**Kick-off: articulated wall lamp for reading**

Lighting shops ask us for a wall lamp for people who read in bed or in an armchair and have no room for a table. It should look like a lasting piece of metalwork in one warm, aged tone, with no wiring or loose mechanism in view. We plan 2,000 a year, at a works cost of €160 or less.

**Use**
- Reach at least 600 mm from the wall.
- Raise and lower the level shade by at least 400 mm, 250 mm of it without changing its distance from the wall. Swing at least 120° each way.
- It stays where it is left, in any position. One hand moves it with 20 N at most. The owner can restore its hold with a household tool.
- A 40 N pull where the hand takes hold does no damage, even at the end of travel.
- That place stays below 55 °C.
- The head is at most 100 mm high, to pass under shelves. With the shade level, no bulb shows below its edge.

**Installation**
- Dry rooms; 230 V, switched at the wall. It covers a bare cable outlet and screws to plugged masonry or timber.
- At most 100 mm across on the wall, and 3 kg.
- The mounting holds four times the lamp's weight at full reach.
- One E27 bulb, 60 mm across and 108 mm long, up to 60 W, filament included.
- IEC 60598-1, Class I, IP20; 0.5 Ω at most from any touchable metal to earth.

**Means**
We have presses, spinning and turning lathes, machining centres, sheet cutting and bending, tube work, welding and brazing, polishing, plating and painting. Regular suppliers cover castings, forgings, mouldings, glass, springs, fasteners and electrical parts.

The designer's answer:

**What the arm has to hold**

A reach of 600 mm with a metal head at the end makes holding still the main problem. I estimate the weight torque of the stretched lamp at 5.2 N·m about its lowest hinge, 2.6 at the elbow, 0.8 at the head, and 6.2 about a swivel on the wall. The hand's 40 N acts on the same length. The mounting sees four times the weight, taken as 110 N, hanging some 270 mm from the wall: 30 N·m.

**Two arms that rise and fall**

A folding bracket with upright hinges carries its weight without friction, but cannot raise the light. A single rising arm ties height to distance. I choose two equal arms with three parallel hinges, on a swivel whose axis is square to the wall.

The shoulder pivot lies 74 mm from the wall, each arm is 185 mm between pivots, and the head reaches 258 mm from its pivot to the far edge. That makes 702 mm. Neighbouring arms lie side by side in offset planes, so each hinge is a plain two-part knuckle.

**Holding without a counterweight**

A counterweight has at most 74 mm behind the shoulder before it meets the wall, so it would need 5.2 / (9.81 × 0.074) = 7.2 kg, more than the whole lamp may weigh. Balance springs along the arms would be in view. That leaves friction.

Friction close to the pin needs a very large clamping force, so I put it at the knuckle's rim: a phenolic laminate washer, 36 mm outside and 31.7 inside, with a mean radius of 16.9 mm. A screw in the pin's end presses two opposed disc springs on a keyed steel washer, which clamps the joint. With friction of 0.3 at the rim and 0.15 at the greased seat (radius 6.9 mm), each newton gives 6.1 N·mm. So 1,120 N holds 6.8 N·m at the shoulder, 1.3 times its weight torque. The elbow gets 900 N and the head 700 N. The swivel's washer is 49 mm across, and 1,200 N there holds 9.3 N·m.

The springs matter because the washer wears. The shoulder's pair is pressed by 0.54 mm, so 0.05 mm of wear costs about a tenth of the grip. The screw head never seats on the pin. The keyed washer stands still with the pin, so the joint's movement cannot turn the screw, and a slot in the head lets a screwdriver reset the grip.

**Wires through four joints**

Three FEP-insulated cores run unspliced in one 4.5 mm glass-braid sleeve from hub to head. They leave one tube, bow round the 8 mm pin and enter the next tube. The tightest cavity is 18 mm across, which leaves 5 mm beside the pin. A hardened dowel runs in an arc groove in each joint and stops it before the cores are overtwisted: 150° of travel at each knuckle, 300° at the swivel.

**Arms that survive the hand**

The arms are 14 x 8 mm brass tube, silver brazed 20 mm deep into the knuckles. Brazing softens their ends to about 125 MPa. At the lower socket's mouth, 40 N × 592 mm plus about 5 N·m of weight, over a section modulus of 241 mm³, gives 119 MPa. A 12 mm tube with the same bore has 136 mm³ and would see 211 MPa.

**A low head and a cool handle**

A bulb hanging from the crown needs 108 mm for itself and 14 mm for the holder behind it, which breaks the 100 mm limit. So the bulb lies down and enters a 160 mm dome from the side, through a neck that hides the holder. The dome is 78 mm high, and the globe clears its crown by 16 mm.

With a 60 W filament bulb I estimate the dome at 85 °C, too hot to hold. The handle is a ring of 6 x 1 mm tube, 200 mm across, 14 mm clear of the dome and joined at one tab. Screwed straight to the head, it would pass 55 °C within about 45 mm of the tab. So a 6 mm pad of phenolic laminate lies between them, and two stainless screws are the only metal path for heat. Pad and screws pass about 0.030 W/K, and tab and ring shed about 0.034 W/K, so in a room at 25 °C the tab settles at 25 + 60 × 0.030 / 0.064 = 53 °C. Toothed washers lock the screws without threadlocker, which could cut the ring off from earth.

A 40 N pull at the ring's front twists each side with 40 × 194 / 2 = 3,880 N·mm, or 114 MPa of shear. Brass softened by brazing yields at about 72 MPa in shear, so the ring is steel, which yields at about 200, brass plated to match. Solid rod would see only 91 MPa, but it weighs 60 g more and would bring the lift at the shoulder to 2.3 × 5.5 / 0.63 = 20.1 N.

**Holding on to the wall**

A 3 mm steel plate takes four wall screws in a 40 mm square, the terminal block and an earth screw. Its three upturned ears carry an 86 mm canopy by radial M3 screws. Under the fourfold load the worst of these takes about 450 N, which is 150 MPa on the canopy's 1 mm skirt. A 3 mm ring soldered behind the canopy's face spreads the hub's moment.

**Making 2,000 a year**

Brass suits the look and also forges, spins, turns and brazes. The cost aim shapes the knuckles: all six halves share one outside, so one pair of dies makes 12,000 forgings a year, and one machined pin half has stop holes for all three hinges. The forgings ask for draft, and for stock on faces that are cut.

Shade, canopy and neck are spun, since mandrels cost less than press tools at this volume; bends need generous radii, and the neck's ribs need a split mandrel. Hub and ball are turned from bar. Wall plate, backing ring and neck disc are laser cut, and the handle is rolled from tube, which the brazing closes against the plating bath. Visible brass is polished, aged and lacquered after brazing, with threads, seats and earth points masked.

Bought parts include the disc springs, dowels, screws, spacers, porcelain holder, terminal block, grommet and cord grips.

**Closing it from the head down**

1. Braze the arms, link and head in jigs that line up the pivots; solder the ring behind the canopy; finish the parts, then screw the handle's tab to the head, with the pad between them.
2. Fit pivot pins and dowels, and screw the hub to the canopy.
3. Wire the holder outside the neck, push it in and screw it down through its mouth.
4. Feed the sleeve through each open knuckle, close the joint and set its slip torque.
5. On site, fix the plate, connect the block, screw on the canopy and fit the bulb.

**Check against the brief**

- Reach: met, 702 mm.
- Height: met with the shade level, about 610 mm with the arms in line and up to 350 mm at a constant distance from the wall. Swing: met, 150° each way, though the shade tilts with it.
- Stays put: 1.3 times the weight torque or more by calculation; to be tested. At full reach a downward push of about 2.5 N still lowers it.
- Hand force: missed. Sideways, with the arm raised, the swivel takes about 36 N. With the arm straight out, the ring lies near the swivel's axis and must be raised first. Less friction would spoil the holding. Lifting the ring's front takes (6.8 + 5.2) / 0.63 = 19.0 N at the shoulder and (4.3 + 0.8) / 0.258 = 19.8 N at the head. That leaves 0.2 N in hand, so both must be measured. At the ring's sides, where the shade keeps its aim, the shoulder takes 12.0 / 0.525 = 22.9 N and the elbow 8.1 / 0.34 = 23.8 N. Will the buyer take that and 36 N sideways, or a vertical swivel that the wall stops short of 90° each way?
- Restoring the hold: met, with a screwdriver of 1.6 x 10 mm blade.
- 40 N pull: 119 MPa against about 125 in the arm, and 114 against about 200 in the ring; to be tested. The knuckles aren't shown to survive. Sideways on the straight arm, the pull opens the shoulder's seam (40 × 0.628 = 25.1 N·m against 1,120 × 0.018 = 20.2) and the elbow's (17.7 against 16.2). They need a washer with less friction, clamped harder. At the end of travel the elbow slips before the pull can overload the shoulder's dowel. The swivel's dowel presses its groove with up to (40 × 0.665 − 9.3) / 0.0175 = 990 N, or 106 MPa on brass softened to about 125.
- Handle below 55 °C: to be tested. I estimate 53 °C at the tab, with only 2 °C in hand, and 28 °C at the sides. The tab's inner edge passes only 0.4 mm from the dome's hot rim, and must not touch it.
- Head height: met, 85 mm with tab and screws. Bulb hidden: by only 0.9 mm on nominal sizes; to be tested.
- Wiring out of sight: met, inside canopy, tubes, knuckles and neck.
- Width on the wall: met, 88 mm over the screw heads; the canopy covers the cable outlet. Mass: met, 2.60 kg.
- Fourfold weight: to be tested. The swivel's clamping force has only about 1.2 in hand against tipping, by estimate. Plasterboard needs a timber noggin.
- Supply: met; terminal block and holder are rated 250 V, and the lamp has no switch of its own.
- Bulb: E27 fits. Filament bulb: missed, until a thermal cut-out guards the head. At 60 W the dome's estimated 85 °C is too hot to hold, so the lamp must be aimed by its ring. The 60 W rating, IEC 60598-1, Class I and IP20 are to be tested.
- 0.5 Ω: not proven. Plate, hub and head have earth screws, but link and arms are earthed only through sliding faces. Their safety rests on the double-insulated wiring. Bare metal pressed with 700 N or more should carry the current, but the ring and every joint, over its whole travel, must be measured at 10 A, and the ring again after long heat, as its pad may shrink and slacken the screws. A joint that fails needs a bronze contact spring.
- Cost: not costed; it must be added up against €160 before release. Shared forgings and spinning serve it.

I also accept that the lamp cannot fold flat. Ring and shade can be pushed against the wall, where a filament bulb could start a fire, so the head needs a thermal cut-out, set by test. The sleeve passes chamfered wire holes without bushes and could chafe through, so a ball hone, run through each hole before brazing, rounds the edges at both ends. The sleeve must still be tested over many swings.

The model that follows has no cut-out yet, and six points hold up its release:

1. Choose the cut-out: find its switching temperature by test, and its place in the head.
2. Measure the earth through the joints and to the ring.
3. Test the sleeve at the wire holes, and the ring's heat at the tab.
4. Ask the buyer about the forces sideways and at the ring's sides.
5. Change the knuckles for the 40 N pull, then test that and the fourfold weight.
6. Cost the lamp.

design.py (build123d, millimetres) builds the pieces and their assembly, and ends with product, the parts list, where each made piece names the folder of its shop programs. Its other words: bodies: what moves as one, the first standing still; joins: how the copies of a body hold; joints: a tree, each at 0 in the pose drawn; stops: copies that meet at the end of a range; cables: drawn only; order: each copy with the way it comes from, and how far; show: about six seconds of the product at work; stands: false if it is held, hung or bolted down; mounted: what a wall, door or bench holds; yearly: how many are made in a year; spec: the ratings, loads, sizes and flows of such a product.

FILE: design.py
"""Articulated brass wall lamp: a swivel on the wall, two arms, three friction knuckles and a dome shade."""
from math import atan2, cos, degrees, radians, sin

from build123d import *


# Pose; a lean is measured from upright, away from the wall
ARM_LEAN, NECK_LEAN = 10, 96

# Friction joint, four alike. Its draw screw is set against a torque gauge, so that it slips at 1.3 times the torque of its weight or more:
# swivel 9.3 N m, shoulder 6.8, elbow 5.5, head 4.3. At full reach each hinge lifts with 18 to 20 N at the ring's front;
# taken at its side, the ring moves the arms and the shade keeps its aim.
SEAM = 1  # the friction washer's edge
POCKET_D, POCKET_L, HEAD_D = 18.5, 8.5, 18  # the draw screw's head and the pocket under it
SPIGOT_H, RECESS_L, SPIGOT_PLAY, WASHER_PLAY = 2.5, 1.9, 0.15, 0.2  # the spigot is the bearing, and centres the washer
BORE_D, PIN_D, PIN_FLATS, FLATS_L = 8.5, 8, 6, 5
PIN_THREAD, PIN_PITCH, PIN_THREAD_L, PIN_RELIEF, PIN_HOLE_L = 6, 0.75, 9, (5, 1.3), 11.4  # M6x0.75
SPRING_D, SPRING_BORE, SPRING_ROOM, SPRING_T, LIGHT_T = 18, 8.2, 2.4, 1, 0.8
SPRING_H, SHOULDER_H, ELBOW_H, LIGHT_H = 1.21, 1.23, 1.29, 0.98  # pressed to 1200, 1120, 900 and 700 N from free heights of 1.5, 1.5, 1.5 and 1.3
KEYED_T, KEYED_PLAY, TAKE_UP = 2.5, 0.15, 0.9  # TAKE_UP stays free between pin and screw head
DRAW_THREAD, DRAW_PITCH, DRAW_L, DRAW_RELIEF, DRAW_HOLE_L = 4, 0.7, 9, (3, 1.6), 12
SLOT_W, SLOT_L = 1.7, 2  # for a blade ISO 2380 1.6 x 10
STOP_D, STOP_L, STOP_SUNK, STOP_HOLE_D, STOP_HOLE_L = 3, 16, 10, 2.97, 11
GROOVE_W, GROOVE_L = 3.4, 5.6
LEAD, EDGE = 0.3, 0.5  # chamfers: on ends that enter a hole, and on edges that the wires pass; the wire holes are then honed round

# Knuckles and arms
KNUCKLE_D, HALF_L = 36, 24.5
SOCKET_D, SOCKET_Z, SOCKET_END, SOCKET_BLEND = 18, 11.5, 36, 1
ARM_PITCH, ARM_D = 185, 14
ARM_BORE, SOCKET_BORE, SOCKET_L = 8, 14.25, 20  # a tube stands on its socket's floor, and is brazed in
CAVITY_D, CAVITY_L, SPIGOT_D, STOP_R = 21, 14, 31.5, 13.2
PIN_CAVITY_D = 18  # narrower in the pin half, whose wall takes the stop pin's press fit; 5 stays clear round the pivot pin
BAY_D = 13  # between the stop pin holes, a bay gives the wires the full cavity's reach
WIRE_D, WIRE_L, WIRE_OFFSET = 8.5, 8.5, 2  # the wire hole lies toward the seam, so that the wires turn in a wide bow
SWING, STOP_AT = 150, {"shoulder": 77, "elbow": 38, "head": -38}  # the stop pin's hole sets each range, and keeps the bulb off the shoulder

# Base
CANOPY_D, CANOPY_H, SKIRT_H, STEP_W, CANOPY_RADII = 86, 32, 20, 3, [8, 2.1, 2]
SKIRT_SCREW_Z, SKIRT_SCREW_AT = 10, 16
BASE_D, HUB_L, HUB_EDGE, BALL_L = 49, 13, 2.5, 32
LINK_SLANT, LINK_Z = 23, 5.5
LINK_SEAT, LINK_SEAT_D, LINK_END = 22.5, 18.25, 15
BASE_CAVITY_D, BALL_CAVITY_L, BASE_SPIGOT_D, BASE_STOP_R, SWIVEL = 27, 15.5, 40, 17.5, 300
HUB_SCREW_R, HUB_HOLE_L, HUB_EARTH_R = 19, 9.2, 9
GRIP_THREAD, GRIP_PITCH, GRIP_L, GRIP_H, GRIP_BORE, GRIP_R = 8, 1, 10, 10, 5, 9  # M8x1 cord grip
CANOPY_T, CANOPY_HOLE_D, BACKING_D, BACKING_T = 1, 29, 60, 3
WALL_GAP, SKIRT_HOLE_D = 0.5, 3.2  # the canopy hangs on the plate's ears, clear of the plaster
PLATE_D, PLATE_T, BEND_R, RELIEF_W, RELIEF_L = 78, 3, 3, 3, 1.5
EAR_COUNT, EAR_W, EAR_H, EAR_OUT, EAR_R = 3, 16, 16, 41.8, 41.85
WALL_PITCH, WALL_HOLE_D, GROMMET_D = 40, 5.5, 12  # four wall screws in a square, beside the house cable's run
BLOCK_Y, POLE_PITCH, BLOCK_W, BLOCK_H, BLOCK_FOOT, PLATE_EARTH = 20, 10, 18, 15, 5, Pos(0, -25)
M3_CLEAR, M4_CLEAR = 3.4, 4.5

# Head
DOME_D, DOME_H, DOME_SKIRT = 160, 78, 10
DOME_OUT, DOME_DROP, NECK_DIP = 155, 31, 4  # the neck's axis passes DOME_DROP over the rim's middle
NECK_D, NECK_FLAT_D, BEAD_D, BEAD_Z = 44, 36, 47, 7
RIBS, RIB_Z, RIB_PITCH, RIB_DEPTH, RIB_R, RIB_TAPER = 3, 12.5, 7, 2, 3, 0.3
RING_D, ROD_D, ROD_BORE = 200, 6, 4  # a tube, as solid rod makes the lamp too heavy to lift
TAB_W, TAB_T, TAB_IN, TAB_OUT, TAB_R, TAB_EDGE, TAB_SCREW = 25, 5, 79, 102, 2, 1.5, (86, 8)
DOME_T, LIP_R, NECK_T, NECK_L, NECK_HOLE_D, BRAZE_GAP = 0.8, 2.5, 1.5, 63, 44.25, 0.1
GROOVE_GAP, LUG_OUT, LUG_H, LUG_HOLE_L = 0.05, 92.5, 17, 7
PAD_W, PAD_T = 11, 6  # between lug and tab, clear of the hot skirt
DISC_D, DISC_T, DISC_EARTH_R = 32, 5, 12
SPACER_AF, SPACER_L, SPACER_STUD, SPACER_HOLE_L = 5, 22, 4, 7  # the holder stands clear of the neck's last rib
HOLDER_D, HOLDER_L, HOLDER_FOOT, HOLDER_CENTRES, TERMINAL_Y, TERMINAL_H = 37, 40, 5, 20, 11, 3  # two-screw E27 holder
E27_D, E27_PITCH, E27_L, BULB_D, BULB_L = 27, 3.63, 26, 60, 108  # E27 cap and A60 bulb
TAG_T, TOOTH_T, TAG_L = 0.6, 0.4, 7
CORE_D, SLEEVE_D = 1.6, 4.5  # a 0.9 conductor in 0.35 of FEP; three of them in a sleeve of bore 3.5

SEAT_Z = HALF_L - POCKET_L
STACK = SOCKET_Z + SEAM + SEAT_Z  # from the pin's shoulder to the keyed washer's seat
PIN_L = STACK + KEYED_T + SPRING_ROOM - TAKE_UP
HEAD_H = POCKET_L - KEYED_T - SPRING_ROOM
BALL_SEAT_Z = BALL_L - POCKET_L
HUB_CAVITY_L = STACK - SEAM - BALL_SEAT_Z
BAY_X = (CAVITY_D - BAY_D) / 2
ARM_L = ARM_PITCH - 2 * (SOCKET_END - SOCKET_L)
LINK_L = LINK_SEAT - LINK_END + SOCKET_L
NIPPLE_L = SOCKET_L + NECK_T + DISC_T
RING_R = (RING_D - ROD_D) / 2
BASE_Z = (LINK_SEAT + SOCKET_END) * cos(radians(LINK_SLANT)) + KNUCKLE_D / 2
UP, DOWN = (Align.CENTER, Align.CENTER, Align.MIN), (Align.CENTER, Align.CENTER, Align.MAX)

SOCKET_FACE = Plane((SOCKET_END, 0, SOCKET_Z), z_dir=(1, 0, 0))
WIRE_HOLE = Pos(0, 0, -WIRE_OFFSET) * Location(SOCKET_FACE.offset(-SOCKET_L))
LINK_AXIS = Pos(0, 0, LINK_Z) * Rot(0, 90 - LINK_SLANT, 0)  # in the ball
NECK_FACE = Pos(0, 0, DOME_DROP) * Rot(0, 90 + NECK_DIP, 0) * Pos(0, 0, SOCKET_END - DOME_OUT)  # in the shade
EARS = PolarLocations(0, EAR_COUNT, 270 - SKIRT_SCREW_AT).locations
SKIRT_SCREWS = [ear * Pos(CANOPY_D / 2, 0, SKIRT_SCREW_Z) * Rot(0, 90, 0) for ear in EARS]
HUB_SCREWS = PolarLocations(HUB_SCREW_R, 3).locations
WALL_SCREWS = GridLocations(WALL_PITCH, WALL_PITCH, 2, 2).locations
HOLDER_SCREWS = GridLocations(HOLDER_CENTRES, 0, 2, 1).locations
BLOCK_SCREWS = [Pos(x, BLOCK_Y) for x in (-POLE_PITCH / 2, POLE_PITCH / 2)]
RING_SCREWS = [Pos(-TAB_SCREW[0], side * TAB_SCREW[1]) for side in (-1, 1)]


def turned(*points):
    """A solid of revolution about z, from its corners (r, z)."""
    with BuildPart() as part:
        with BuildSketch(Plane.XZ):
            Polygon(*points, align=None)
        revolve(axis=Axis.Z)
    return part.part


def stud(d, length, relief):
    """Corners (r, z) of a threaded end below a shoulder at z = 0, from tip to shoulder."""
    r, root, tip = d / 2, relief[0] / 2, -length
    return [(root, tip), (r, tip + r - root), (r, -relief[1] - r + root), (root, -relief[1]), (root, 0)]


def capsule(d, length):
    """A short cylinder on z = 0 that ends in a hemisphere."""
    r = d / 2
    with BuildPart() as part:
        with BuildSketch(Plane.XZ):
            with BuildLine():
                Polyline((0, length), (0, 0), (r, 0), (r, length - r))
                RadiusArc((r, length - r), (0, length), -r)
            make_face()
        revolve(axis=Axis.Z)
    return part.part.rotate(Axis.Z, 180)


def rims(part, d):
    """The round edges of that diameter, from the lowest up."""
    return part.edges().filter_by(GeomType.CIRCLE).filter_by(lambda edge: abs(2 * edge.radius - d) < 0.01).sort_by(Axis.Z)


def stop_groove(radius, swing):
    """The arc in which the stop pin runs, opposite the socket."""
    with BuildPart() as part:
        with BuildSketch():
            SlotArc(CenterArc((0, 0), radius, 180 - swing / 2, swing, mode=Mode.PRIVATE), GROOVE_W)
        extrude(amount=GROOVE_L)
    return part.part


def spun(line, thickness, side):
    """Sheet laid over a mandrel whose outline is line (r, z)."""
    with BuildPart() as part:
        with BuildSketch(Plane.XZ):
            add(Face(line.offset_2d(thickness, side=side, closed=True)))
        revolve(axis=Axis.Z)
    return part.part


def knuckle_body():
    """The outside that both halves share: seam on z = 0, socket along x."""
    with BuildPart() as part:
        add(capsule(KNUCKLE_D, HALF_L))
        with BuildSketch(SOCKET_FACE):
            Circle(SOCKET_D / 2)
        extrude(amount=-SOCKET_END)
        fillet(part.edges().filter_by(GeomType.BSPLINE), SOCKET_BLEND)
    return part.part


def knuckle_half(cavity_d):
    with BuildPart() as part:
        add(knuckle_body())
        Cylinder(cavity_d / 2, CAVITY_L, align=UP, mode=Mode.SUBTRACT)
        with Locations(SOCKET_FACE):
            Hole(SOCKET_BORE / 2, SOCKET_L)
        with Locations(WIRE_HOLE):
            CounterSinkHole(WIRE_D / 2, WIRE_D / 2 + EDGE, WIRE_L, 90)
    return part.part


def make_pin_half():
    """The half that carries pivot pin, stop pin and friction washer."""
    with BuildPart() as part:
        add(knuckle_half(PIN_CAVITY_D))
        with BuildSketch():
            Circle((SPIGOT_D - SPIGOT_PLAY) / 2)
            Circle(PIN_CAVITY_D / 2, mode=Mode.SUBTRACT)
        extrude(amount=-SPIGOT_H)
        with Locations((BAY_X, 0, SOCKET_Z)):
            Cylinder(BAY_D / 2, SOCKET_Z + SPIGOT_H, align=DOWN, mode=Mode.SUBTRACT)
        chamfer(rims(part, SPIGOT_D - SPIGOT_PLAY)[0], LEAD)
        chamfer(part.faces().sort_by(Axis.Z)[0].inner_wires()[0].edges(), EDGE)
        with Locations((0, 0, SOCKET_Z)):
            Cylinder(PIN_D / 2, CAVITY_L - SOCKET_Z, align=UP)
            Cylinder(PIN_THREAD / 2, PIN_HOLE_L, align=UP, mode=Mode.SUBTRACT)
        with Locations(*[Rot(0, 0, a) * Pos(STOP_R, 0, STOP_HOLE_L) for a in STOP_AT.values()]):
            Cylinder(STOP_HOLE_D / 2, STOP_HOLE_L + SPIGOT_H, align=DOWN, mode=Mode.SUBTRACT)
    return part.part


def make_screw_half():
    """The half that turns on the spigot, with the springs in its pole."""
    with BuildPart() as part:
        add(knuckle_half(CAVITY_D))
        with Locations((0, 0, HALF_L)):
            CounterBoreHole(BORE_D / 2, POCKET_D / 2, POCKET_L)
        Cylinder(SPIGOT_D / 2, RECESS_L, align=UP, mode=Mode.SUBTRACT)
        chamfer(rims(part, CAVITY_D)[0], EDGE)
        add(stop_groove(STOP_R, SWING), mode=Mode.SUBTRACT)
    return part.part


def make_base_hub():
    """Seam on z = 0, back on the canopy at -HUB_L."""
    with BuildPart() as part:
        Cylinder(BASE_D / 2, HUB_L, align=DOWN)
        fillet(part.edges().sort_by(Axis.Z)[0], HUB_EDGE)
        Cylinder((BASE_SPIGOT_D - SPIGOT_PLAY) / 2, SPIGOT_H, align=UP)
        with Locations((0, 0, SPIGOT_H)):
            CounterBoreHole(PIN_THREAD / 2, BASE_CAVITY_D / 2, SPIGOT_H + HUB_CAVITY_L)
        chamfer(rims(part, BASE_SPIGOT_D - SPIGOT_PLAY)[-1], LEAD)
        chamfer(rims(part, BASE_CAVITY_D)[-1], EDGE)
        with Locations((GRIP_R, 0)):
            Hole(GRIP_THREAD / 2)
        with Locations((-HUB_EARTH_R, 0)):
            Hole(3 / 2)
        with Locations((-BASE_STOP_R, 0, SPIGOT_H)):
            Hole(STOP_HOLE_D / 2, STOP_HOLE_L + SPIGOT_H)
        with Locations(*[Pos(0, 0, -HUB_L) * p for p in HUB_SCREWS]):
            Cylinder(4 / 2, HUB_HOLE_L, align=UP, mode=Mode.SUBTRACT)
    return part.part


def make_base_ball():
    """Turns on the hub's spigot, seam on z = 0. The link leaves it at a slant; the cavity is domed, so that the wire hole meets it square."""
    with BuildPart() as cavity:
        add(capsule(BASE_CAVITY_D, LINK_Z + BASE_CAVITY_D / 2))
        split(bisect_by=Plane.XY.offset(BALL_CAVITY_L), keep=Keep.BOTTOM)
    with BuildPart() as part:
        add(capsule(BASE_D, BALL_L))
        Cylinder(BASE_SPIGOT_D / 2, RECESS_L, align=UP, mode=Mode.SUBTRACT)
        add(cavity.part, mode=Mode.SUBTRACT)
        chamfer(rims(part, BASE_CAVITY_D)[0], EDGE)
        with Locations((0, 0, BALL_L)):
            CounterBoreHole(BORE_D / 2, POCKET_D / 2, POCKET_L)
        add(stop_groove(BASE_STOP_R, SWIVEL), mode=Mode.SUBTRACT)
        with Locations(LINK_AXIS * Pos(0, 0, LINK_SEAT)):
            Cylinder(LINK_SEAT_D / 2, BASE_D / 2, align=UP, mode=Mode.SUBTRACT)
            CounterBoreHole(ARM_BORE / 2, SOCKET_BORE / 2, LINK_SEAT - LINK_END, LINK_SEAT)
    return part.part


def make_pivot_pin():
    """Ties the halves together; shoulder on z = 0. The flats key the washer, and take the spanner that fits the pin."""
    r = PIN_D / 2
    with BuildPart() as part:
        add(turned((0, -PIN_THREAD_L), *stud(PIN_THREAD, PIN_THREAD_L, PIN_RELIEF), (r, 0), (r, PIN_L - LEAD), (r - LEAD, PIN_L), (0, PIN_L)))
        with Locations((0, 0, PIN_L)):
            Hole(DRAW_THREAD / 2, DRAW_HOLE_L)
        with BuildSketch(Plane.XY.offset(PIN_L)):
            Circle(PIN_D)
            Rectangle(2 * PIN_D, PIN_FLATS, mode=Mode.SUBTRACT)
        extrude(amount=-FLATS_L, mode=Mode.SUBTRACT)
    return part.part


def make_draw_screw():
    """Its domed head completes the knuckle."""
    r = KNUCKLE_D / 2
    with BuildPart() as part:
        with Locations((0, 0, HEAD_H - r)):
            Sphere(r)
        Cylinder(HEAD_D / 2, r, align=UP, mode=Mode.INTERSECT)
        add(turned((0, -DRAW_L), *stud(DRAW_THREAD, DRAW_L, DRAW_RELIEF), (0, 0)))
        with Locations((0, 0, HEAD_H - SLOT_L)):
            Box(2 * HEAD_D, SLOT_W, HEAD_H, align=UP, mode=Mode.SUBTRACT)
    return part.part


def make_keyed_washer():
    """Slides on its greased seat in the turning half, so that springs and draw screw stand still with the pin."""
    with BuildPart() as part:
        with BuildSketch():
            Circle(HEAD_D / 2)
            with BuildSketch(mode=Mode.SUBTRACT):
                Circle((PIN_D + KEYED_PLAY) / 2)
                Rectangle(HEAD_D, PIN_FLATS + KEYED_PLAY, mode=Mode.INTERSECT)
        extrude(amount=KEYED_T)
    return part.part


def ring(d, bore, thickness):
    with BuildPart() as part:
        Cylinder(d / 2, thickness, align=UP)
        Hole(bore / 2)
    return part.part


def make_friction_washer():
    return ring(KNUCKLE_D, SPIGOT_D + WASHER_PLAY, SEAM)


def make_base_washer():
    return ring(BASE_D, BASE_SPIGOT_D + WASHER_PLAY, SEAM)


def tube(length):
    """Plain ends for brazing; the bore's edges are chamfered for the wires."""
    with BuildPart() as part:
        add(ring(ARM_D, ARM_BORE, length))
        chamfer(rims(part, ARM_D), LEAD)
        chamfer(rims(part, ARM_BORE), EDGE)
    return part.part


def make_arm():
    return tube(ARM_L)


def make_link():
    """Hidden between the base ball and the lowest knuckle's socket."""
    return tube(LINK_L)


def make_neck_nipple():
    """From the head knuckle's socket through neck and disc; its upper end is tapped for the cord grip."""
    return tube(NIPPLE_L)


def canopy_line():
    r, top = CANOPY_D / 2 - CANOPY_T, CANOPY_H - CANOPY_T
    with BuildLine() as line:
        FilletPolyline((CANOPY_HOLE_D / 2, top), (r - STEP_W - 2, top), (r - STEP_W, SKIRT_H), (r, SKIRT_H - 1), (r, WALL_GAP), radius=CANOPY_RADII)
    return line.wire()


def make_canopy():
    """A stepped cup over the wall, z = 0."""
    with BuildPart() as part:
        add(spun(canopy_line(), CANOPY_T, Side.LEFT))
        with Locations(*[Pos(0, 0, CANOPY_H) * p for p in HUB_SCREWS]):
            Hole(M4_CLEAR / 2, 2 * CANOPY_T)
        with Locations(*SKIRT_SCREWS):
            Hole(SKIRT_HOLE_D / 2, 2 * CANOPY_T)
    return part.part


def make_backing_ring():
    """Soldered behind the canopy's face, it carries the hub's moment out to the step."""
    with BuildPart() as part:
        add(ring(BACKING_D, CANOPY_HOLE_D, BACKING_T))
        with Locations(*HUB_SCREWS):
            Hole(M4_CLEAR / 2)
    return part.part


def make_wall_plate():
    """A disc with three upturned ears, rounded so that they centre the canopy and its screws clamp its skirt on them."""
    bend = EAR_OUT - PLATE_T - BEND_R
    with BuildPart() as ear:
        with BuildSketch(Plane.XZ):
            with BuildLine():
                FilletPolyline((bend - RELIEF_L, 0), (EAR_OUT, 0), (EAR_OUT, EAR_H), radius=BEND_R + PLATE_T)
                offset(amount=PLATE_T, side=Side.LEFT)
            make_face()
        extrude(amount=EAR_W / 2, both=True)
    with BuildPart() as part:
        with BuildSketch():
            Circle(PLATE_D / 2)
            with Locations(*EARS), Locations((bend - RELIEF_L, 0)):
                Rectangle(EAR_H, EAR_W + 2 * RELIEF_W, align=(Align.MIN, Align.CENTER), mode=Mode.SUBTRACT)
        extrude(amount=PLATE_T)
        with Locations(*EARS):
            add(ear.part)
        Cylinder(EAR_R, EAR_H, align=UP, mode=Mode.INTERSECT)
        Hole(GROMMET_D / 2)
        with Locations(*WALL_SCREWS):
            Hole(WALL_HOLE_D / 2)
        with Locations(*BLOCK_SCREWS, PLATE_EARTH):
            Hole(3 / 2)
        with Locations(*SKIRT_SCREWS):
            Hole(3 / 2, 2 * PLATE_T)
    return part.part


def make_shade():
    """Rim on z = 0, turned in so that no edge meets the hand; the neck's hole toward -x."""
    with BuildSketch() as lip:
        Circle(LIP_R)
        Circle(LIP_R - DOME_T, mode=Mode.SUBTRACT)
        Rectangle(LIP_R, LIP_R, align=(Align.MIN, Align.MAX), mode=Mode.INTERSECT)
    with BuildPart() as part:
        with BuildSketch(Plane.XZ):
            with Locations((0, DOME_SKIRT)):
                Ellipse(DOME_D / 2, DOME_H - DOME_SKIRT)
                Ellipse(DOME_D / 2 - DOME_T, DOME_H - DOME_SKIRT - DOME_T, mode=Mode.SUBTRACT)
                Rectangle(DOME_D, DOME_H, align=(Align.MIN, Align.MIN), mode=Mode.INTERSECT)
            with Locations((DOME_D / 2, LIP_R)):
                Rectangle(DOME_T, DOME_SKIRT - LIP_R, align=(Align.MAX, Align.MIN))
            with Locations((DOME_D / 2 - LIP_R, LIP_R)):
                add(lip.sketch)
        revolve(axis=Axis.Z)
        with Locations(NECK_FACE):
            Cylinder(NECK_HOLE_D / 2, DOME_D / 2, align=UP, mode=Mode.SUBTRACT)
    return part.part

def neck_line():
    r = NECK_D / 2 - NECK_T
    ribs = [(r - RIB_DEPTH * (1 - k % 2) - RIB_TAPER * (2 * RIBS - 1 - k), RIB_Z + k * RIB_PITCH / 2) for k in range(2 * RIBS)]
    with BuildLine() as line:
        FilletPolyline((SOCKET_BORE / 2, NECK_T), (NECK_FLAT_D / 2, NECK_T), (BEAD_D / 2 - NECK_T, BEAD_Z), *ribs, (r, NECK_L), radius=RIB_R)
    return line.wire()


def make_neck():
    """A ribbed cup, its closed end on z = 0."""
    return spun(neck_line(), NECK_T, Side.RIGHT)


def make_neck_disc():
    """Brazed into the neck's end and onto the nipple, it takes the lamp holder's spacers and the head's earth screw."""
    with BuildPart() as part:
        add(ring(DISC_D, SOCKET_BORE, DISC_T))
        with Locations(*HOLDER_SCREWS, (0, DISC_EARTH_R)):
            Hole(3 / 2)
    return part.part


def make_rim_ring():
    """The handle: a closed hoop of tube, its butt joint in the tab. It is brass-plated steel, which is stiff and stays strong when brazed."""
    with BuildPart() as part:
        Torus(RING_R, ROD_D / 2)
        Torus(RING_R, ROD_BORE / 2, mode=Mode.SUBTRACT)
    return part.part


def make_ring_tab():
    """In the shade's frame: it is screwed under lug and pad, and the ring is brazed in its groove."""
    with BuildPart() as part:
        with BuildSketch():
            with Locations((-TAB_IN, 0)):
                RectangleRounded(TAB_OUT - TAB_IN, TAB_W, TAB_R, align=(Align.MAX, Align.CENTER))
        extrude(amount=-TAB_T)
        fillet(part.edges().group_by(Axis.Z)[0], TAB_EDGE)
        Torus(RING_R, ROD_D / 2 + GROOVE_GAP, mode=Mode.SUBTRACT)
        with Locations(*RING_SCREWS):
            Hole(M3_CLEAR / 2)
    return part.part

def make_ring_pad():
    """In the shade's frame: it keeps the lug's heat from the tab."""
    with BuildPart() as part:
        with BuildSketch():
            with Locations((-LUG_OUT, 0)):
                Rectangle(PAD_W, TAB_W, align=(Align.MIN, Align.CENTER))
        extrude(amount=PAD_T)
        with Locations(*RING_SCREWS):
            Hole(M3_CLEAR / 2)
    return part.part


def make_ring_lug():
    """In the shade's frame: brazed into the corner between skirt and neck, it takes the tab's screws."""
    with BuildPart() as part:
        with BuildSketch(Plane.XY.offset(PAD_T)):
            Rectangle(LUG_OUT, TAB_W, align=(Align.MAX, Align.CENTER))
            Circle(DOME_D / 2 + BRAZE_GAP, mode=Mode.SUBTRACT)
        extrude(amount=LUG_H - PAD_T)
        with Locations(NECK_FACE):
            Cylinder(NECK_D / 2 + BRAZE_GAP, NECK_L, align=UP, mode=Mode.SUBTRACT)
        with Locations(*[Pos(0, 0, PAD_T) * p for p in RING_SCREWS]):
            Cylinder(3 / 2, LUG_HOLE_L, align=UP, mode=Mode.SUBTRACT)
    return part.part


# Bought parts


def make_screw(d, length, head_d, head_h):
    with BuildPart() as part:
        Cylinder(head_d / 2, head_h, align=UP)
        fillet(part.edges().sort_by(Axis.Z)[-1], 0.6 * head_h)
        Cylinder(d / 2, length, align=DOWN)
        with BuildSketch(Plane.XY.offset(head_h)):
            RegularPolygon(d / 3, 6, major_radius=False)
        extrude(amount=-head_h / 2, mode=Mode.SUBTRACT)
    return part.part


def make_disc_spring(thickness, height):
    """As pressed, its outer edge on z = 0."""
    bore, r = SPRING_BORE / 2, SPRING_D / 2
    return turned((bore, height - thickness), (r, 0), (r, thickness), (bore, height))


def make_stop_pin():
    with BuildPart() as part:
        Cylinder(STOP_D / 2, STOP_L, align=UP)
        chamfer(rims(part, STOP_D), LEAD)
    return part.part


def make_spacer():
    with BuildPart() as part:
        with BuildSketch():
            RegularPolygon(SPACER_AF / 2, 6, major_radius=False, rotation=30)
        extrude(amount=SPACER_L)
        Cylinder(3 / 2, SPACER_STUD, align=DOWN)
        with Locations((0, 0, SPACER_L)):
            Hole(3 / 2, SPACER_HOLE_L)
    return part.part


def make_cord_grip():
    bore, r = GRIP_BORE / 2, GRIP_THREAD / 2
    return turned((bore, -GRIP_L), (r, -GRIP_L), (r, 0), (r + 1, 0), (r + 1, GRIP_H), (bore, GRIP_H))


def make_grommet():
    """Its conical lip is pushed through the plate."""
    r, top = GROMMET_D / 2, PLATE_T + 1.5
    return turned((4, -2), (r - 0.5, -2), (r + 1, 0), (r, 0), (r, PLATE_T), (r + 2, PLATE_T), (r + 2, top), (4, top))


def make_earth_tag():
    with BuildPart() as part:
        with BuildSketch():
            Circle(3)
            Rectangle(TAG_L, 3, align=(Align.MIN, Align.CENTER))
            Circle(1.6, mode=Mode.SUBTRACT)
        extrude(amount=TAG_T)
    return part.part


def make_terminal_block():
    with BuildPart() as part:
        Box(3 * POLE_PITCH - 2, BLOCK_W, BLOCK_H, align=UP)
        with Locations((0, 0, BLOCK_H)), GridLocations(POLE_PITCH, 0, 2, 1):
            CounterBoreHole(M3_CLEAR / 2, 3, BLOCK_H - BLOCK_FOOT)
        for side in (-1, 1):
            with Locations(Plane.XZ.offset(side * BLOCK_W / 2)), Locations((0, BLOCK_FOOT)), GridLocations(POLE_PITCH, 0, 3, 1):
                Cylinder(1.6, 6, mode=Mode.SUBTRACT)
    return part.part


def make_holder():
    """Porcelain, its back on z = 0. It is wired outside the neck, pushed in without turning, and screwed down through its mouth."""
    with BuildPart() as part:
        Cylinder(HOLDER_D / 2, HOLDER_L, align=UP)
        with Locations((0, 0, HOLDER_L)):
            Hole(E27_D / 2, E27_L)
            with Locations(*HOLDER_SCREWS):
                CounterBoreHole(M3_CLEAR / 2, 3, HOLDER_L - HOLDER_FOOT)
        with GridLocations(0, 2 * TERMINAL_Y, 1, 2):
            Box(5, 5, TERMINAL_H, align=DOWN)  # screw terminals: centre contact and shell
    return part.part


def make_bulb():
    """Centre contact on z = 0."""
    r, cap = BULB_D / 2, E27_D / 2
    with BuildPart() as part:
        with BuildSketch(Plane.XZ):
            with BuildLine():
                Polyline((0, BULB_L), (0, 0), (5, 0), (cap, 6), (cap, E27_L + 2))
                globe = CenterArc((0, BULB_L - r), r, -35, 125)
                Spline((cap, E27_L + 2), globe @ 0, tangents=[(0.1, 1), globe % 0])
            make_face()
        revolve(axis=Axis.Z)
    return part.part


# Places


def way(lean):
    return Vector(sin(radians(lean)), 0, cos(radians(lean)))


def half_at(centre, lean, side):
    """A knuckle half on the near (-1) or far (1) side of its seam, with its socket at that lean."""
    return Location(Plane(centre + Vector(0, side * SEAM / 2, 0), way(lean), (0, side, 0)))


FLIP = Rot(180, 0, 0)
WALL = Pos(0, 0, BASE_Z) * Rot(0, 90, 0)  # x down, z out of the wall
PLATE_TOP = WALL * Pos(0, 0, PLATE_T)
BLOCK = PLATE_TOP * Pos(0, BLOCK_Y)
HUB = WALL * Pos(0, 0, CANOPY_H + HUB_L)
HUB_BACK = HUB * Pos(0, 0, -HUB_L) * FLIP
BALL = HUB * Pos(0, 0, SEAM)
LINK = BALL * LINK_AXIS * Pos(0, 0, LINK_END)
SHOULDER = (BALL * LINK_AXIS * Pos(0, SOCKET_Z + SEAM / 2, LINK_SEAT + SOCKET_END)).position
ELBOW = SHOULDER + way(ARM_LEAN) * ARM_PITCH
HEAD = ELBOW + way(ARM_LEAN) * ARM_PITCH
KNUCKLES = {"shoulder": (SHOULDER, -LINK_SLANT, ARM_LEAN), "elbow": (ELBOW, ARM_LEAN, ARM_LEAN + 180), "head": (HEAD, ARM_LEAN + 180, NECK_LEAN)}
PIN_HALVES = [half_at(centre, lean, -1) for centre, lean, _ in KNUCKLES.values()]
SCREW_HALVES = [half_at(centre, lean, 1) for centre, _, lean in KNUCKLES.values()]
ARMS = [half * Location(SOCKET_FACE) * Pos(0, 0, -SOCKET_L) for half in (SCREW_HALVES[0], PIN_HALVES[1])]
PINS = [*[half * Pos(0, 0, SOCKET_Z) * FLIP for half in PIN_HALVES], HUB * Pos(0, 0, -HUB_CAVITY_L)]
STOPS = [*[half * Rot(0, 0, a) * Pos(STOP_R, 0, STOP_SUNK) * FLIP for half, a in zip(PIN_HALVES, STOP_AT.values())], HUB * Pos(-BASE_STOP_R, 0, -STOP_SUNK)]
KEYED = [pin * Pos(0, 0, STACK) for pin in PINS]
PRESSED = [SHOULDER_H, ELBOW_H, LIGHT_H, SPRING_H]  # shoulder, elbow, head, swivel
SPRINGS = [[washer * Pos(0, 0, KEYED_T + h) * side for side in (FLIP, Pos())] for washer, h in zip(KEYED, PRESSED)]  # in pairs, rim to rim
DRAWS = [washer * Pos(0, 0, KEYED_T + 2 * h) for washer, h in zip(KEYED, PRESSED)]
NECK = Pos(HEAD + Vector(0, SOCKET_Z + SEAM / 2, 0)) * Rot(0, NECK_LEAN, 0) * Pos(0, 0, SOCKET_END)
SHADE = NECK * NECK_FACE.inverse()
DISC_TOP = NECK * Pos(0, 0, NECK_T + DISC_T)
HOLDER = DISC_TOP * Pos(0, 0, SPACER_L)
GRIPS = [HUB_BACK * Pos(GRIP_R, 0), DISC_TOP]
EARTHS = [HUB_BACK * Pos(-HUB_EARTH_R, 0) * Rot(0, 0, 90), DISC_TOP * Pos(0, DISC_EARTH_R), PLATE_TOP * PLATE_EARTH * Rot(0, 0, 90)]
RING_SEATS = [SHADE * p * Pos(0, 0, -TAB_T) * FLIP for p in RING_SCREWS]  # under the tab; toothed washers lock the screws and earth the ring

if __name__ == "__main__":
    pin_half, screw_half, arm, pivot_pin = make_pin_half(), make_screw_half(), make_arm(), make_pivot_pin()
    friction_washer, disc_spring, keyed_washer = make_friction_washer(), make_disc_spring(SPRING_T, SPRING_H), make_keyed_washer()
    draw_screw, stop_pin, earth_tag, toothed_washer = make_draw_screw(), make_stop_pin(), make_earth_tag(), ring(6, 3.2, TOOTH_T)
    assembly = Compound(children=[
        WALL * make_wall_plate(),  # Wall plate-1
        *[PLATE_TOP * p * make_screw(4.8, 45, 9.1, 4) for p in WALL_SCREWS],  # Wall screw
        WALL * make_grommet(),  # Grommet-1
        BLOCK * make_terminal_block(),  # Terminal block-1
        *[PLATE_TOP * p * Pos(0, 0, BLOCK_FOOT) * make_screw(3, 8, 5.6, 2.4) for p in BLOCK_SCREWS],  # Block screw
        WALL * make_canopy(),  # Canopy-1
        *[WALL * p * make_screw(3, 5, 5.7, 1.65) for p in SKIRT_SCREWS],  # Canopy screw
        HUB_BACK * Pos(0, 0, CANOPY_T) * make_backing_ring(),  # Backing ring-1
        *[HUB_BACK * p * Pos(0, 0, CANOPY_T + BACKING_T) * make_screw(4, 10, 8, 3.1) for p in HUB_SCREWS],  # Hub screw
        HUB * make_base_hub(),  # Base hub-1
        *[p * make_cord_grip() for p in GRIPS],  # Cord grip
        HUB * make_base_washer(),  # Base washer-1
        BALL * make_base_ball(),  # Base ball-1
        LINK * make_link(),  # Link-1
        *[p * pin_half for p in PIN_HALVES],  # Pin half
        *[p * screw_half for p in SCREW_HALVES],  # Screw half
        *[p * FLIP * friction_washer for p in PIN_HALVES],  # Friction washer
        *[p * pivot_pin for p in PINS],  # Pivot pin
        *[p * stop_pin for p in STOPS],  # Stop pin
        *[p * disc_spring for p in SPRINGS[3]],  # Disc spring
        *[p * make_disc_spring(SPRING_T, SHOULDER_H) for p in SPRINGS[0]],  # Shoulder spring
        *[p * make_disc_spring(SPRING_T, ELBOW_H) for p in SPRINGS[1]],  # Elbow spring
        *[p * make_disc_spring(LIGHT_T, LIGHT_H) for p in SPRINGS[2]],  # Head spring
        *[p * keyed_washer for p in KEYED],  # Keyed washer
        *[p * draw_screw for p in DRAWS],  # Draw screw
        *[p * arm for p in ARMS],  # Arm
        NECK * Pos(0, 0, -SOCKET_L) * make_neck_nipple(),  # Neck nipple-1
        NECK * make_neck(),  # Neck-1
        NECK * Pos(0, 0, NECK_T) * make_neck_disc(),  # Neck disc-1
        *[DISC_TOP * p * make_spacer() for p in HOLDER_SCREWS],  # Spacer
        HOLDER * make_holder(),  # Lamp holder-1
        *[HOLDER * p * Pos(0, 0, HOLDER_FOOT) * make_screw(3, 10, 5.5, 3) for p in HOLDER_SCREWS],  # Holder screw
        HOLDER * Pos(0, 0, HOLDER_L - E27_L) * make_bulb(),  # Bulb-1
        SHADE * make_shade(),  # Shade-1
        SHADE * make_ring_lug(),  # Ring lug-1
        SHADE * make_ring_pad(),  # Ring pad-1
        SHADE * make_ring_tab(),  # Ring tab-1
        SHADE * make_rim_ring(),  # Rim ring-1
        *[p * Pos(0, 0, TOOTH_T) * make_screw(3, 16, 5.7, 1.65) for p in RING_SEATS],  # Ring screw
        *[p * toothed_washer for p in EARTHS + RING_SEATS],  # Toothed washer
        *[p * Pos(0, 0, TOOTH_T) * earth_tag for p in EARTHS],  # Earth tag
        *[p * Pos(0, 0, TOOTH_T + TAG_T) * make_screw(3, 4, 5.5, 3) for p in EARTHS],  # Earth screw
    ])


def made(folder, material, finish, *threads):
    return {"folder": folder, "material": material, "finish": finish, "threads": list(threads)}


def thread(male, d, pitch, start, end):
    return {"male": male, "d": d, "pitch": pitch, "from": list(start), "to": list(end)}


def along(place, x=0, y=0, z=1):
    """A direction of that place, in the product's frame."""
    return list((place * Pos(x, y, z)).position - place.position)


def hinge(name, on, moves, washer, half):
    """The range of a knuckle follows from its stop pin's hole and the groove."""
    centre, pin_lean, screw_lean = KNUCKLES[name]
    middle = 180 - STOP_AT[name] - (screw_lean - pin_lean) % 360
    middle *= -1 if name == "elbow" else 1
    return {"name": name, "type": "hinge", "on": on, "moves": moves, "at": list(centre), "axis": [0, 1, 0],
            "range": [middle - SWING / 2, middle + SWING / 2], "holds_by": [washer, half]}


def put(copy, direction, travel=40):
    return {"put": copy if isinstance(copy, list) else [copy], "from": direction, "travel": travel}


def clamp(k):
    """Steps that close joint k: the keyed washer, two springs and the draw screw."""
    return [put(copy, along(PINS[k - 1]), 25) for copy in (f"Keyed washer-{k}", *SPRING_PAIRS[k - 1], f"Draw screw-{k}")]


def pins(k, washer):
    return [put(copy, along(PINS[k - 1]), 45) for copy in (f"Stop pin-{k}", f"Pivot pin-{k}", washer)]


def earth(k):
    return [put(f"{name}-{k}", along(EARTHS[k - 1]), 65) for name in ("Toothed washer", "Earth tag", "Earth screw")]


def pivot_set(k):
    return [f"{name}-{k}" for name in ("Pivot pin", "Stop pin", "Keyed washer", "Draw screw")] + SPRING_PAIRS[k - 1]


def crossing(body, half, next_body, next_half):
    """The sleeve's way out of one socket, round the pivot pin in a wide bow, and into the other socket."""
    r, turn = (PIN_D + SLEEVE_D) / 2 + 0.1, (half.inverse() * next_half * Pos(1, 0)).position
    middle = degrees(atan2(turn.Y, turn.X)) / 2
    wrap = middle / 90
    inward = [Location(SOCKET_FACE) * FLIP, Location(Plane((SOCKET_END - SOCKET_L, 0, SOCKET_Z), z_dir=(-7, 0, -1))),
              Location(Plane((CAVITY_D / 2, 0.4 * wrap, SOCKET_Z - 2.3), z_dir=(-1, 0.3 * wrap, -0.75)))]
    return [*[at(body, half * p) for p in inward],
            at(body, half * Rot(0, 0, middle) * Location(Plane((r, 0, -SEAM / 2), z_dir=(0, 1.4 * wrap, -1)))),
            *[at(next_body, next_half * p * FLIP) for p in reversed(inward)]]


def lead(k):
    """Out of pole k on the lamp's side, and back over the terminal block."""
    over = BLOCK * Pos(k * POLE_PITCH, 0, BLOCK_H + 2)
    return [at("base", place) for place in (pole(k, 1), over * Pos(0, BLOCK_W / 2 + 4, -6), over * Rot(90, 0, 0), over * Pos(0, -BLOCK_W / 2) * Rot(90, 0, 0))]


def core(start, *end):
    """A core from behind the canopy, through the sleeve, to a terminal in the neck."""
    return [*start, *SLEEVE, *[at("shade", place) for place in end]]


def at(body, place):
    return [body, list(place.position), along(place)]


def pole(k, side):
    """The mouth of pole k of the terminal block, pointing out of it."""
    return BLOCK * Pos(k * POLE_PITCH, side * (BLOCK_W / 2 - 3), BLOCK_FOOT) * Rot(-side * 90, 0, 0)


CROSSINGS = [("link", PIN_HALVES[0], "lower arm", SCREW_HALVES[0]), ("lower arm", SCREW_HALVES[1], "upper arm", PIN_HALVES[1]),
             ("upper arm", PIN_HALVES[2], "shade", SCREW_HALVES[2])]
SLEEVE = [at("base", GRIPS[0] * Pos(0, 0, GRIP_H) * FLIP), at("base", GRIPS[0] * Pos(0, 0, -GRIP_L) * FLIP),
          at("link", BALL * LINK_AXIS * Pos(0, 0, LINK_END)), *[p for c in CROSSINGS for p in crossing(*c)], at("shade", GRIPS[1] * Pos(0, 0, GRIP_H))]
TERMINALS = [HOLDER * Pos(0, side * TERMINAL_Y, -TERMINAL_H) for side in (1, -1)]
TAGS = [p * Pos(TAG_L, 0, TOOTH_T + TAG_T / 2) * Rot(0, 90, 0) for p in EARTHS]
BRASS, ZINC = "antique brass", "zinc steel"
JOINTS = [  # with shoulder and elbow both laid back, the wall ends the travel before the stops do
    {"name": "swivel", "type": "hinge", "on": "base", "moves": "link", "at": list(HUB.position), "axis": [1, 0, 0],
     "range": [-SWIVEL / 2, SWIVEL / 2], "holds_by": ["Base washer-1", "Base ball-1"]},
    hinge("shoulder", "link", "lower arm", "Friction washer-1", "Screw half-1"),
    hinge("elbow", "lower arm", "upper arm", "Friction washer-2", "Screw half-2"),
    hinge("head", "upper arm", "shade", "Friction washer-3", "Screw half-3"),
]
SPRING_PAIRS = [[f"{name} spring-{k}", f"{name} spring-{k + 1}"] for name, k in (("Shoulder", 1), ("Elbow", 1), ("Head", 1), ("Disc", 1))]
BRAZED = [("Link-1", "Base ball-1"), ("Link-1", "Pin half-1"), ("Pin half-1", "Base ball-1"),
          ("Arm-1", "Screw half-1"), ("Arm-1", "Screw half-2"), ("Arm-2", "Pin half-2"), ("Arm-2", "Pin half-3"),
          ("Neck nipple-1", "Screw half-3"), ("Neck nipple-1", "Neck disc-1"), ("Neck disc-1", "Neck-1"), ("Neck-1", "Shade-1"),
          ("Ring lug-1", "Shade-1"), ("Ring lug-1", "Neck-1"), ("Rim ring-1", "Ring tab-1")]
LOCKED = [*[(f"Pivot pin-{k}", f"Pin half-{k}") for k in (1, 2, 3)], ("Pivot pin-4", "Base hub-1"), *[(f"Draw screw-{k}", f"Pivot pin-{k}") for k in (1, 2, 3, 4)],
          *[(f"Hub screw-{k}", "Base hub-1") for k in (1, 2, 3)]]
WALL_FIXINGS = [f"Wall screw-{k}" for k in (1, 2, 3, 4)]
STOP_PAIRS = [["Stop pin-4", "Base ball-1"], *[[f"Stop pin-{k}", f"Screw half-{k}"] for k in (1, 2, 3)]]

product = {
    "name": "Articulated brass wall lamp",
    "yearly": 2000,
    "pieces": {
        "Wall plate": made("wall_plate", "mild steel S235", ZINC),
        "Backing ring": made("backing_ring", "brass C260", "brass"),
        "Canopy": made("canopy", "brass C260", BRASS),
        "Base hub": made("base_hub", "brass C360", BRASS, thread(False, PIN_THREAD, PIN_PITCH, (0, 0, -HUB_CAVITY_L), (0, 0, -HUB_L)),
                         thread(False, GRIP_THREAD, GRIP_PITCH, (GRIP_R, 0, -HUB_L), (GRIP_R, 0, -HUB_CAVITY_L))),
        "Base ball": made("base_ball", "brass C360", BRASS),
        "Link": made("link", "brass C360", "brass"),
        "Base washer": made("base_washer", "phenolic laminate", "dark brown plastic"),
        "Pin half": made("pin_half", "brass CW617N", BRASS, thread(False, PIN_THREAD, PIN_PITCH, (0, 0, SOCKET_Z), (0, 0, SOCKET_Z + PIN_HOLE_L))),
        "Screw half": made("screw_half", "brass CW617N", BRASS),
        "Friction washer": made("friction_washer", "phenolic laminate", "dark brown plastic"),

        "Pivot pin": made("pivot_pin", "free-cutting steel 11SMnPb30", ZINC, thread(True, PIN_THREAD, PIN_PITCH, (0, 0, 0), (0, 0, -PIN_THREAD_L)),
                          thread(False, DRAW_THREAD, DRAW_PITCH, (0, 0, PIN_L), (0, 0, PIN_L - DRAW_HOLE_L))),
        "Keyed washer": made("keyed_washer", "stainless steel 420", "stainless steel"),
        "Draw screw": made("draw_screw", "alloy steel 42CrMo4", BRASS, thread(True, DRAW_THREAD, DRAW_PITCH, (0, 0, 0), (0, 0, -DRAW_L))),
        "Arm": made("arm", "brass C360", BRASS),
        "Neck nipple": made("neck_nipple", "brass C360", "brass", thread(False, GRIP_THREAD, GRIP_PITCH, (0, 0, NIPPLE_L), (0, 0, NIPPLE_L - GRIP_L - 2))),
        "Neck": made("neck", "brass C260", BRASS),
        "Neck disc": made("neck_disc", "brass C260", "brass"),
        "Shade": made("shade", "brass C260", BRASS) | {"inside": "polished brass"},
        "Ring lug": made("ring_lug", "brass C360", BRASS),
        "Ring pad": made("ring_pad", "phenolic laminate", "dark brown plastic"),
        "Ring tab": made("ring_tab", "brass C360", BRASS),
        "Rim ring": made("rim_ring", "structural steel S355", BRASS),
        "Wall screw": {"bought": "TAPPING 4.8x45"},
        "Block screw": {"bought": "ISO7045 M3x8"},
        "Hub screw": {"bought": "ISO7045 M4x10"},
        "Earth screw": {"bought": "ISO4762 M3x4"},
        "Holder screw": {"bought": "ISO4762 M3x10"},
        "Canopy screw": {"bought": "ISO7380 M3x5", "finish": BRASS},
        "Ring screw": {"bought": "ISO7380 M3x16", "material": "stainless steel 304", "finish": BRASS},
        "Stop pin": {"bought": "hardened dowel pin ISO 8734, 3 m6 x 16", "material": "bearing steel 100Cr6", "finish": "steel"},
        "Spacer": {"bought": f"hexagon spacer M3 x {SPACER_L}, 5 across flats, with a stud of 4", "material": "brass", "finish": "nickel",
                   "threads": [thread(True, 3, 0.5, (0, 0, 0), (0, 0, -SPACER_STUD)), thread(False, 3, 0.5, (0, 0, SPACER_L), (0, 0, SPACER_L - SPACER_HOLE_L))]},
        "Disc spring": {"bought": f"disc spring 18 x 8.2 x 1, free height 1.5, pressed to {SPRING_H}: 1200 N", "material": "spring steel", "finish": ZINC},
        "Shoulder spring": {"bought": f"disc spring 18 x 8.2 x 1, free height 1.5, pressed to {SHOULDER_H}: 1120 N", "material": "spring steel", "finish": ZINC},
        "Elbow spring": {"bought": f"disc spring 18 x 8.2 x 1, free height 1.5, pressed to {ELBOW_H}: 900 N", "material": "spring steel", "finish": ZINC},
        "Head spring": {"bought": f"disc spring 18 x 8.2 x 0.8, free height 1.3, pressed to {LIGHT_H}: 700 N", "material": "spring steel", "finish": ZINC},
        "Toothed washer": {"bought": "toothed lock washer DIN 6797 A3.2", "material": "spring steel", "finish": ZINC},

        "Earth tag": {"bought": "earth ring terminal M3", "material": "brass", "finish": "tin"},
        "Grommet": {"bought": "push-in rubber grommet 12 x 8, for a panel of 3", "material": "rubber", "finish": "black rubber"},
        "Cord grip": {"bought": "cord grip M8x1 with clamping cap, for 3.5 to 5", "material": "PA6-GF30", "finish": "black plastic",
                      "threads": [thread(True, GRIP_THREAD, GRIP_PITCH, (0, 0, 0), (0, 0, -GRIP_L))]},
        "Terminal block": {"bought": "terminal block 3-way 2.5 mm2 250 V", "material": "PA6 V0", "finish": "white plastic", "grams": 12},
        "Lamp holder": {"bought": "porcelain lamp holder E27 250 V 4 A for two M3 screws", "material": "porcelain", "finish": "white ceramic", "grams": 55,
                        "threads": [thread(False, E27_D, E27_PITCH, (0, 0, HOLDER_L), (0, 0, HOLDER_L - E27_L))]},
        "Bulb": {"bought": "bulb E27 A60 230 V 60 W", "material": "glass", "finish": "warm white glass", "grams": 30,
                 "threads": [thread(True, E27_D, E27_PITCH, (0, 0, 6), (0, 0, E27_L))]},
    },
    "bodies": {
        "base": ["Wall plate-1"],
        "link": ["Base ball-1", "Link-1", "Pin half-1", "Friction washer-1", *pivot_set(1)],
        "lower arm": ["Screw half-1", "Arm-1", "Screw half-2"],
        "upper arm": ["Pin half-2", "Friction washer-2", *pivot_set(2), "Arm-2", "Pin half-3", "Friction washer-3", *pivot_set(3)],
        "shade": ["Screw half-3", "Neck nipple-1", "Neck-1", "Neck disc-1", "Cord grip-2", "Spacer-1", "Spacer-2", "Lamp holder-1", "Holder screw-1", "Holder screw-2",
                  "Bulb-1", "Shade-1", "Ring lug-1", "Ring pad-1", "Ring tab-1", "Rim ring-1", "Toothed washer-4", "Toothed washer-5", "Ring screw-1", "Ring screw-2", "Toothed washer-2", "Earth tag-2", "Earth screw-2"],
    },
    "joins": [
        *[[*pair, "solder"] for pair in BRAZED],  # silver brazed by torch, in jigs that line up the pivots
        ["Backing ring-1", "Canopy-1", "solder"],  # tin-silver solder, which leaves the canopy hard
        *[[*pair, "glue"] for pair in LOCKED],  # threadlocker; medium strength on the draw screws, which can be set again
        *[[f"Stop pin-{k}", f"Pin half-{k}", "press"] for k in (1, 2, 3)], ["Stop pin-4", "Base hub-1", "press"],
    ],
    "joints": JOINTS,
    "stops": [{"joint": j["name"], "at": end, "between": pair} for j, pair in zip(JOINTS, STOP_PAIRS) for end in j["range"]],
    # The lamp is switched at the wall and protected by the building's breaker
    # One unbroken sleeve from grip to grip makes the wiring double insulated, so that no fault in it can make an arm live (IEC 60598-1, 7.2.1)
    # Pins and stainless keyed washers, pressed on bare seats, earth the arms as well
    # The cores are drawn on the sleeve's centre line, and without their slack: 10 mm in each joint, 80 behind the holder
    "cables": [  # cores of 0.5 mm2 in FEP, 300/500 V, 180 C; sleeve of silicone-coated glass braid, 4 kV
        {"name": "sleeve", "d": SLEEVE_D, "finish": "white rubber", "through": SLEEVE},
        {"name": "live", "d": CORE_D, "finish": "brown plastic", "through": core(lead(-1), TERMINALS[0])},
        {"name": "neutral", "d": CORE_D, "finish": "blue plastic", "through": core(lead(1), TERMINALS[1])},
        {"name": "earth to the plate", "d": CORE_D, "finish": "green plastic",
         "through": [at("base", pole(0, -1)), at("base", PLATE_TOP * Pos(0, -4, 9) * Rot(90, 0, 0)), at("base", TAGS[2] * FLIP)]},
        {"name": "earth to the hub", "d": CORE_D, "finish": "green plastic", "through": [*lead(0), at("base", TAGS[0] * FLIP)]},
        {"name": "earth to the neck", "d": CORE_D, "finish": "green plastic",
         "through": core([at("base", TAGS[0])], DISC_TOP * Pos(7, 8, GRIP_H + 3) * Rot(-90, 0, 0), TAGS[1] * FLIP)},
        *[{"name": "house wiring", "d": 2.4, "finish": f"{colour} rubber",
           "through": [at("base", WALL * Pos(2.4 * k, 0, -10)), at("base", PLATE_TOP * Pos(2.4 * k, 0, 1)), at("base", pole(k, -1) * FLIP)]}
          for k, colour in ((-1, "brown"), (0, "green"), (1, "blue"))],
    ],
    "order": [
        {"group": "ring", "steps": [{"put": ["Ring tab-1"]}, put("Rim ring-1", along(SHADE))]},
        {"group": "canopy", "steps": [{"put": ["Canopy-1"]}, put("Backing ring-1", [-1, 0, 0])]},
        {"group": "neck", "steps": [
            {"put": ["Screw half-3"]}, *[put(copy, along(NECK), 70) for copy in ("Neck nipple-1", "Neck-1", "Neck disc-1")]]},
        {"group": "head", "steps": [
            {"put": ["Shade-1"]}, put("@neck", along(NECK, z=-1)), put("Ring lug-1", along(SHADE, z=-1)),
            put("Ring pad-1", along(SHADE, z=-1)), put("@ring", along(SHADE, z=-1)),
            put(["Toothed washer-4", "Toothed washer-5"], along(SHADE, z=-1)), put(["Ring screw-1", "Ring screw-2"], along(SHADE, z=-1)),
            *[{"put": [copy], "path": [along(NECK, z=75), along(SHADE, z=-80)]}
              for copy in ("Cord grip-2", "Toothed washer-2", "Earth tag-2", "Earth screw-2", "Spacer-1", "Spacer-2",
                           "Lamp holder-1", "Holder screw-1", "Holder screw-2")]]},
        {"group": "link", "steps": [
            {"put": ["Base ball-1"]}, put("Link-1", along(LINK)), put("Pin half-1", along(LINK)), *pins(1, "Friction washer-1")]},
        {"group": "lower arm", "steps": [{"put": ["Screw half-1"]}, put("Arm-1", along(ARMS[0])), put("Screw half-2", along(ARMS[0]))]},
        {"group": "upper arm", "steps": [
            {"put": ["Pin half-2"]}, put("Arm-2", along(ARMS[1])), put("Pin half-3", along(ARMS[1])),
            *pins(2, "Friction washer-2"), *pins(3, "Friction washer-3")]},
        {"group": "hub", "steps": [
            {"put": ["Base hub-1"]}, *pins(4, "Base washer-1"), put("Cord grip-1", [-1, 0, 0]), *earth(1),
            put("@canopy", [-1, 0, 0]), put([f"Hub screw-{k}" for k in (1, 2, 3)], [-1, 0, 0])]},
        # From the wired head down, the sleeve is fed through each open half; a joint is closed where its swing winds the sleeve snug on the pin, clear of the seam
        {"group": "lamp", "steps": [
            {"put": ["@head"]}, put("@upper arm", [0, -1, 0]), *clamp(3), put("@lower arm", [0, 1, 0]), *clamp(2),
            put("@link", [0, -1, 0]), *clamp(1), put("@hub", [-1, 0, 0]), *clamp(4)]},
        {"put": ["Wall plate-1"]}, put("Grommet-1", [1, 0, 0]), put("Terminal block-1", [1, 0, 0]),
        put(["Block screw-1", "Block screw-2"], [1, 0, 0]), *earth(3), put(WALL_FIXINGS, [1, 0, 0], 55),
        put("@lamp", [1, 0, 0]), *[put(f"Canopy screw-{k}", along(WALL * p)) for k, p in enumerate(SKIRT_SCREWS, 1)],
        {"put": ["Bulb-1"], "path": [along(NECK, z=E27_L + 1), along(SHADE, z=-90)]},
    ],
    "show": [
        {"light": True, "seconds": 0.5},
        {"move": {"swivel": 40}, "seconds": 1},
        {"move": {"swivel": 0}, "seconds": 0.8},
        {"move": {"shoulder": 55, "elbow": -25, "head": -25}, "seconds": 1.3},
        {"move": {"shoulder": 15, "elbow": 80, "head": -90}, "seconds": 1.3},
        {"move": {"shoulder": 0, "elbow": 0, "head": 0}, "seconds": 1.3},
    ],
    "stands": False,
    "mounted": ["Wall plate-1", *WALL_FIXINGS],  # the screws go into plugs in masonry or into a timber noggin, round the cable's outlet
    "spec": {"volts": 230, "watts": 60, "ip": 20, "grams": 2600,
             "loads": [{"on": "Rim ring-1", "newtons": 40, "way": [0, 0, -1], "at": list((SHADE * Pos(RING_R, 0)).position)},  # the hand
                       # four times the lamp's weight, where it hangs at full reach
                       {"on": "Base ball-1", "newtons": 110, "way": [0, 0, -1], "at": [270, 0, BASE_Z]}]},
}
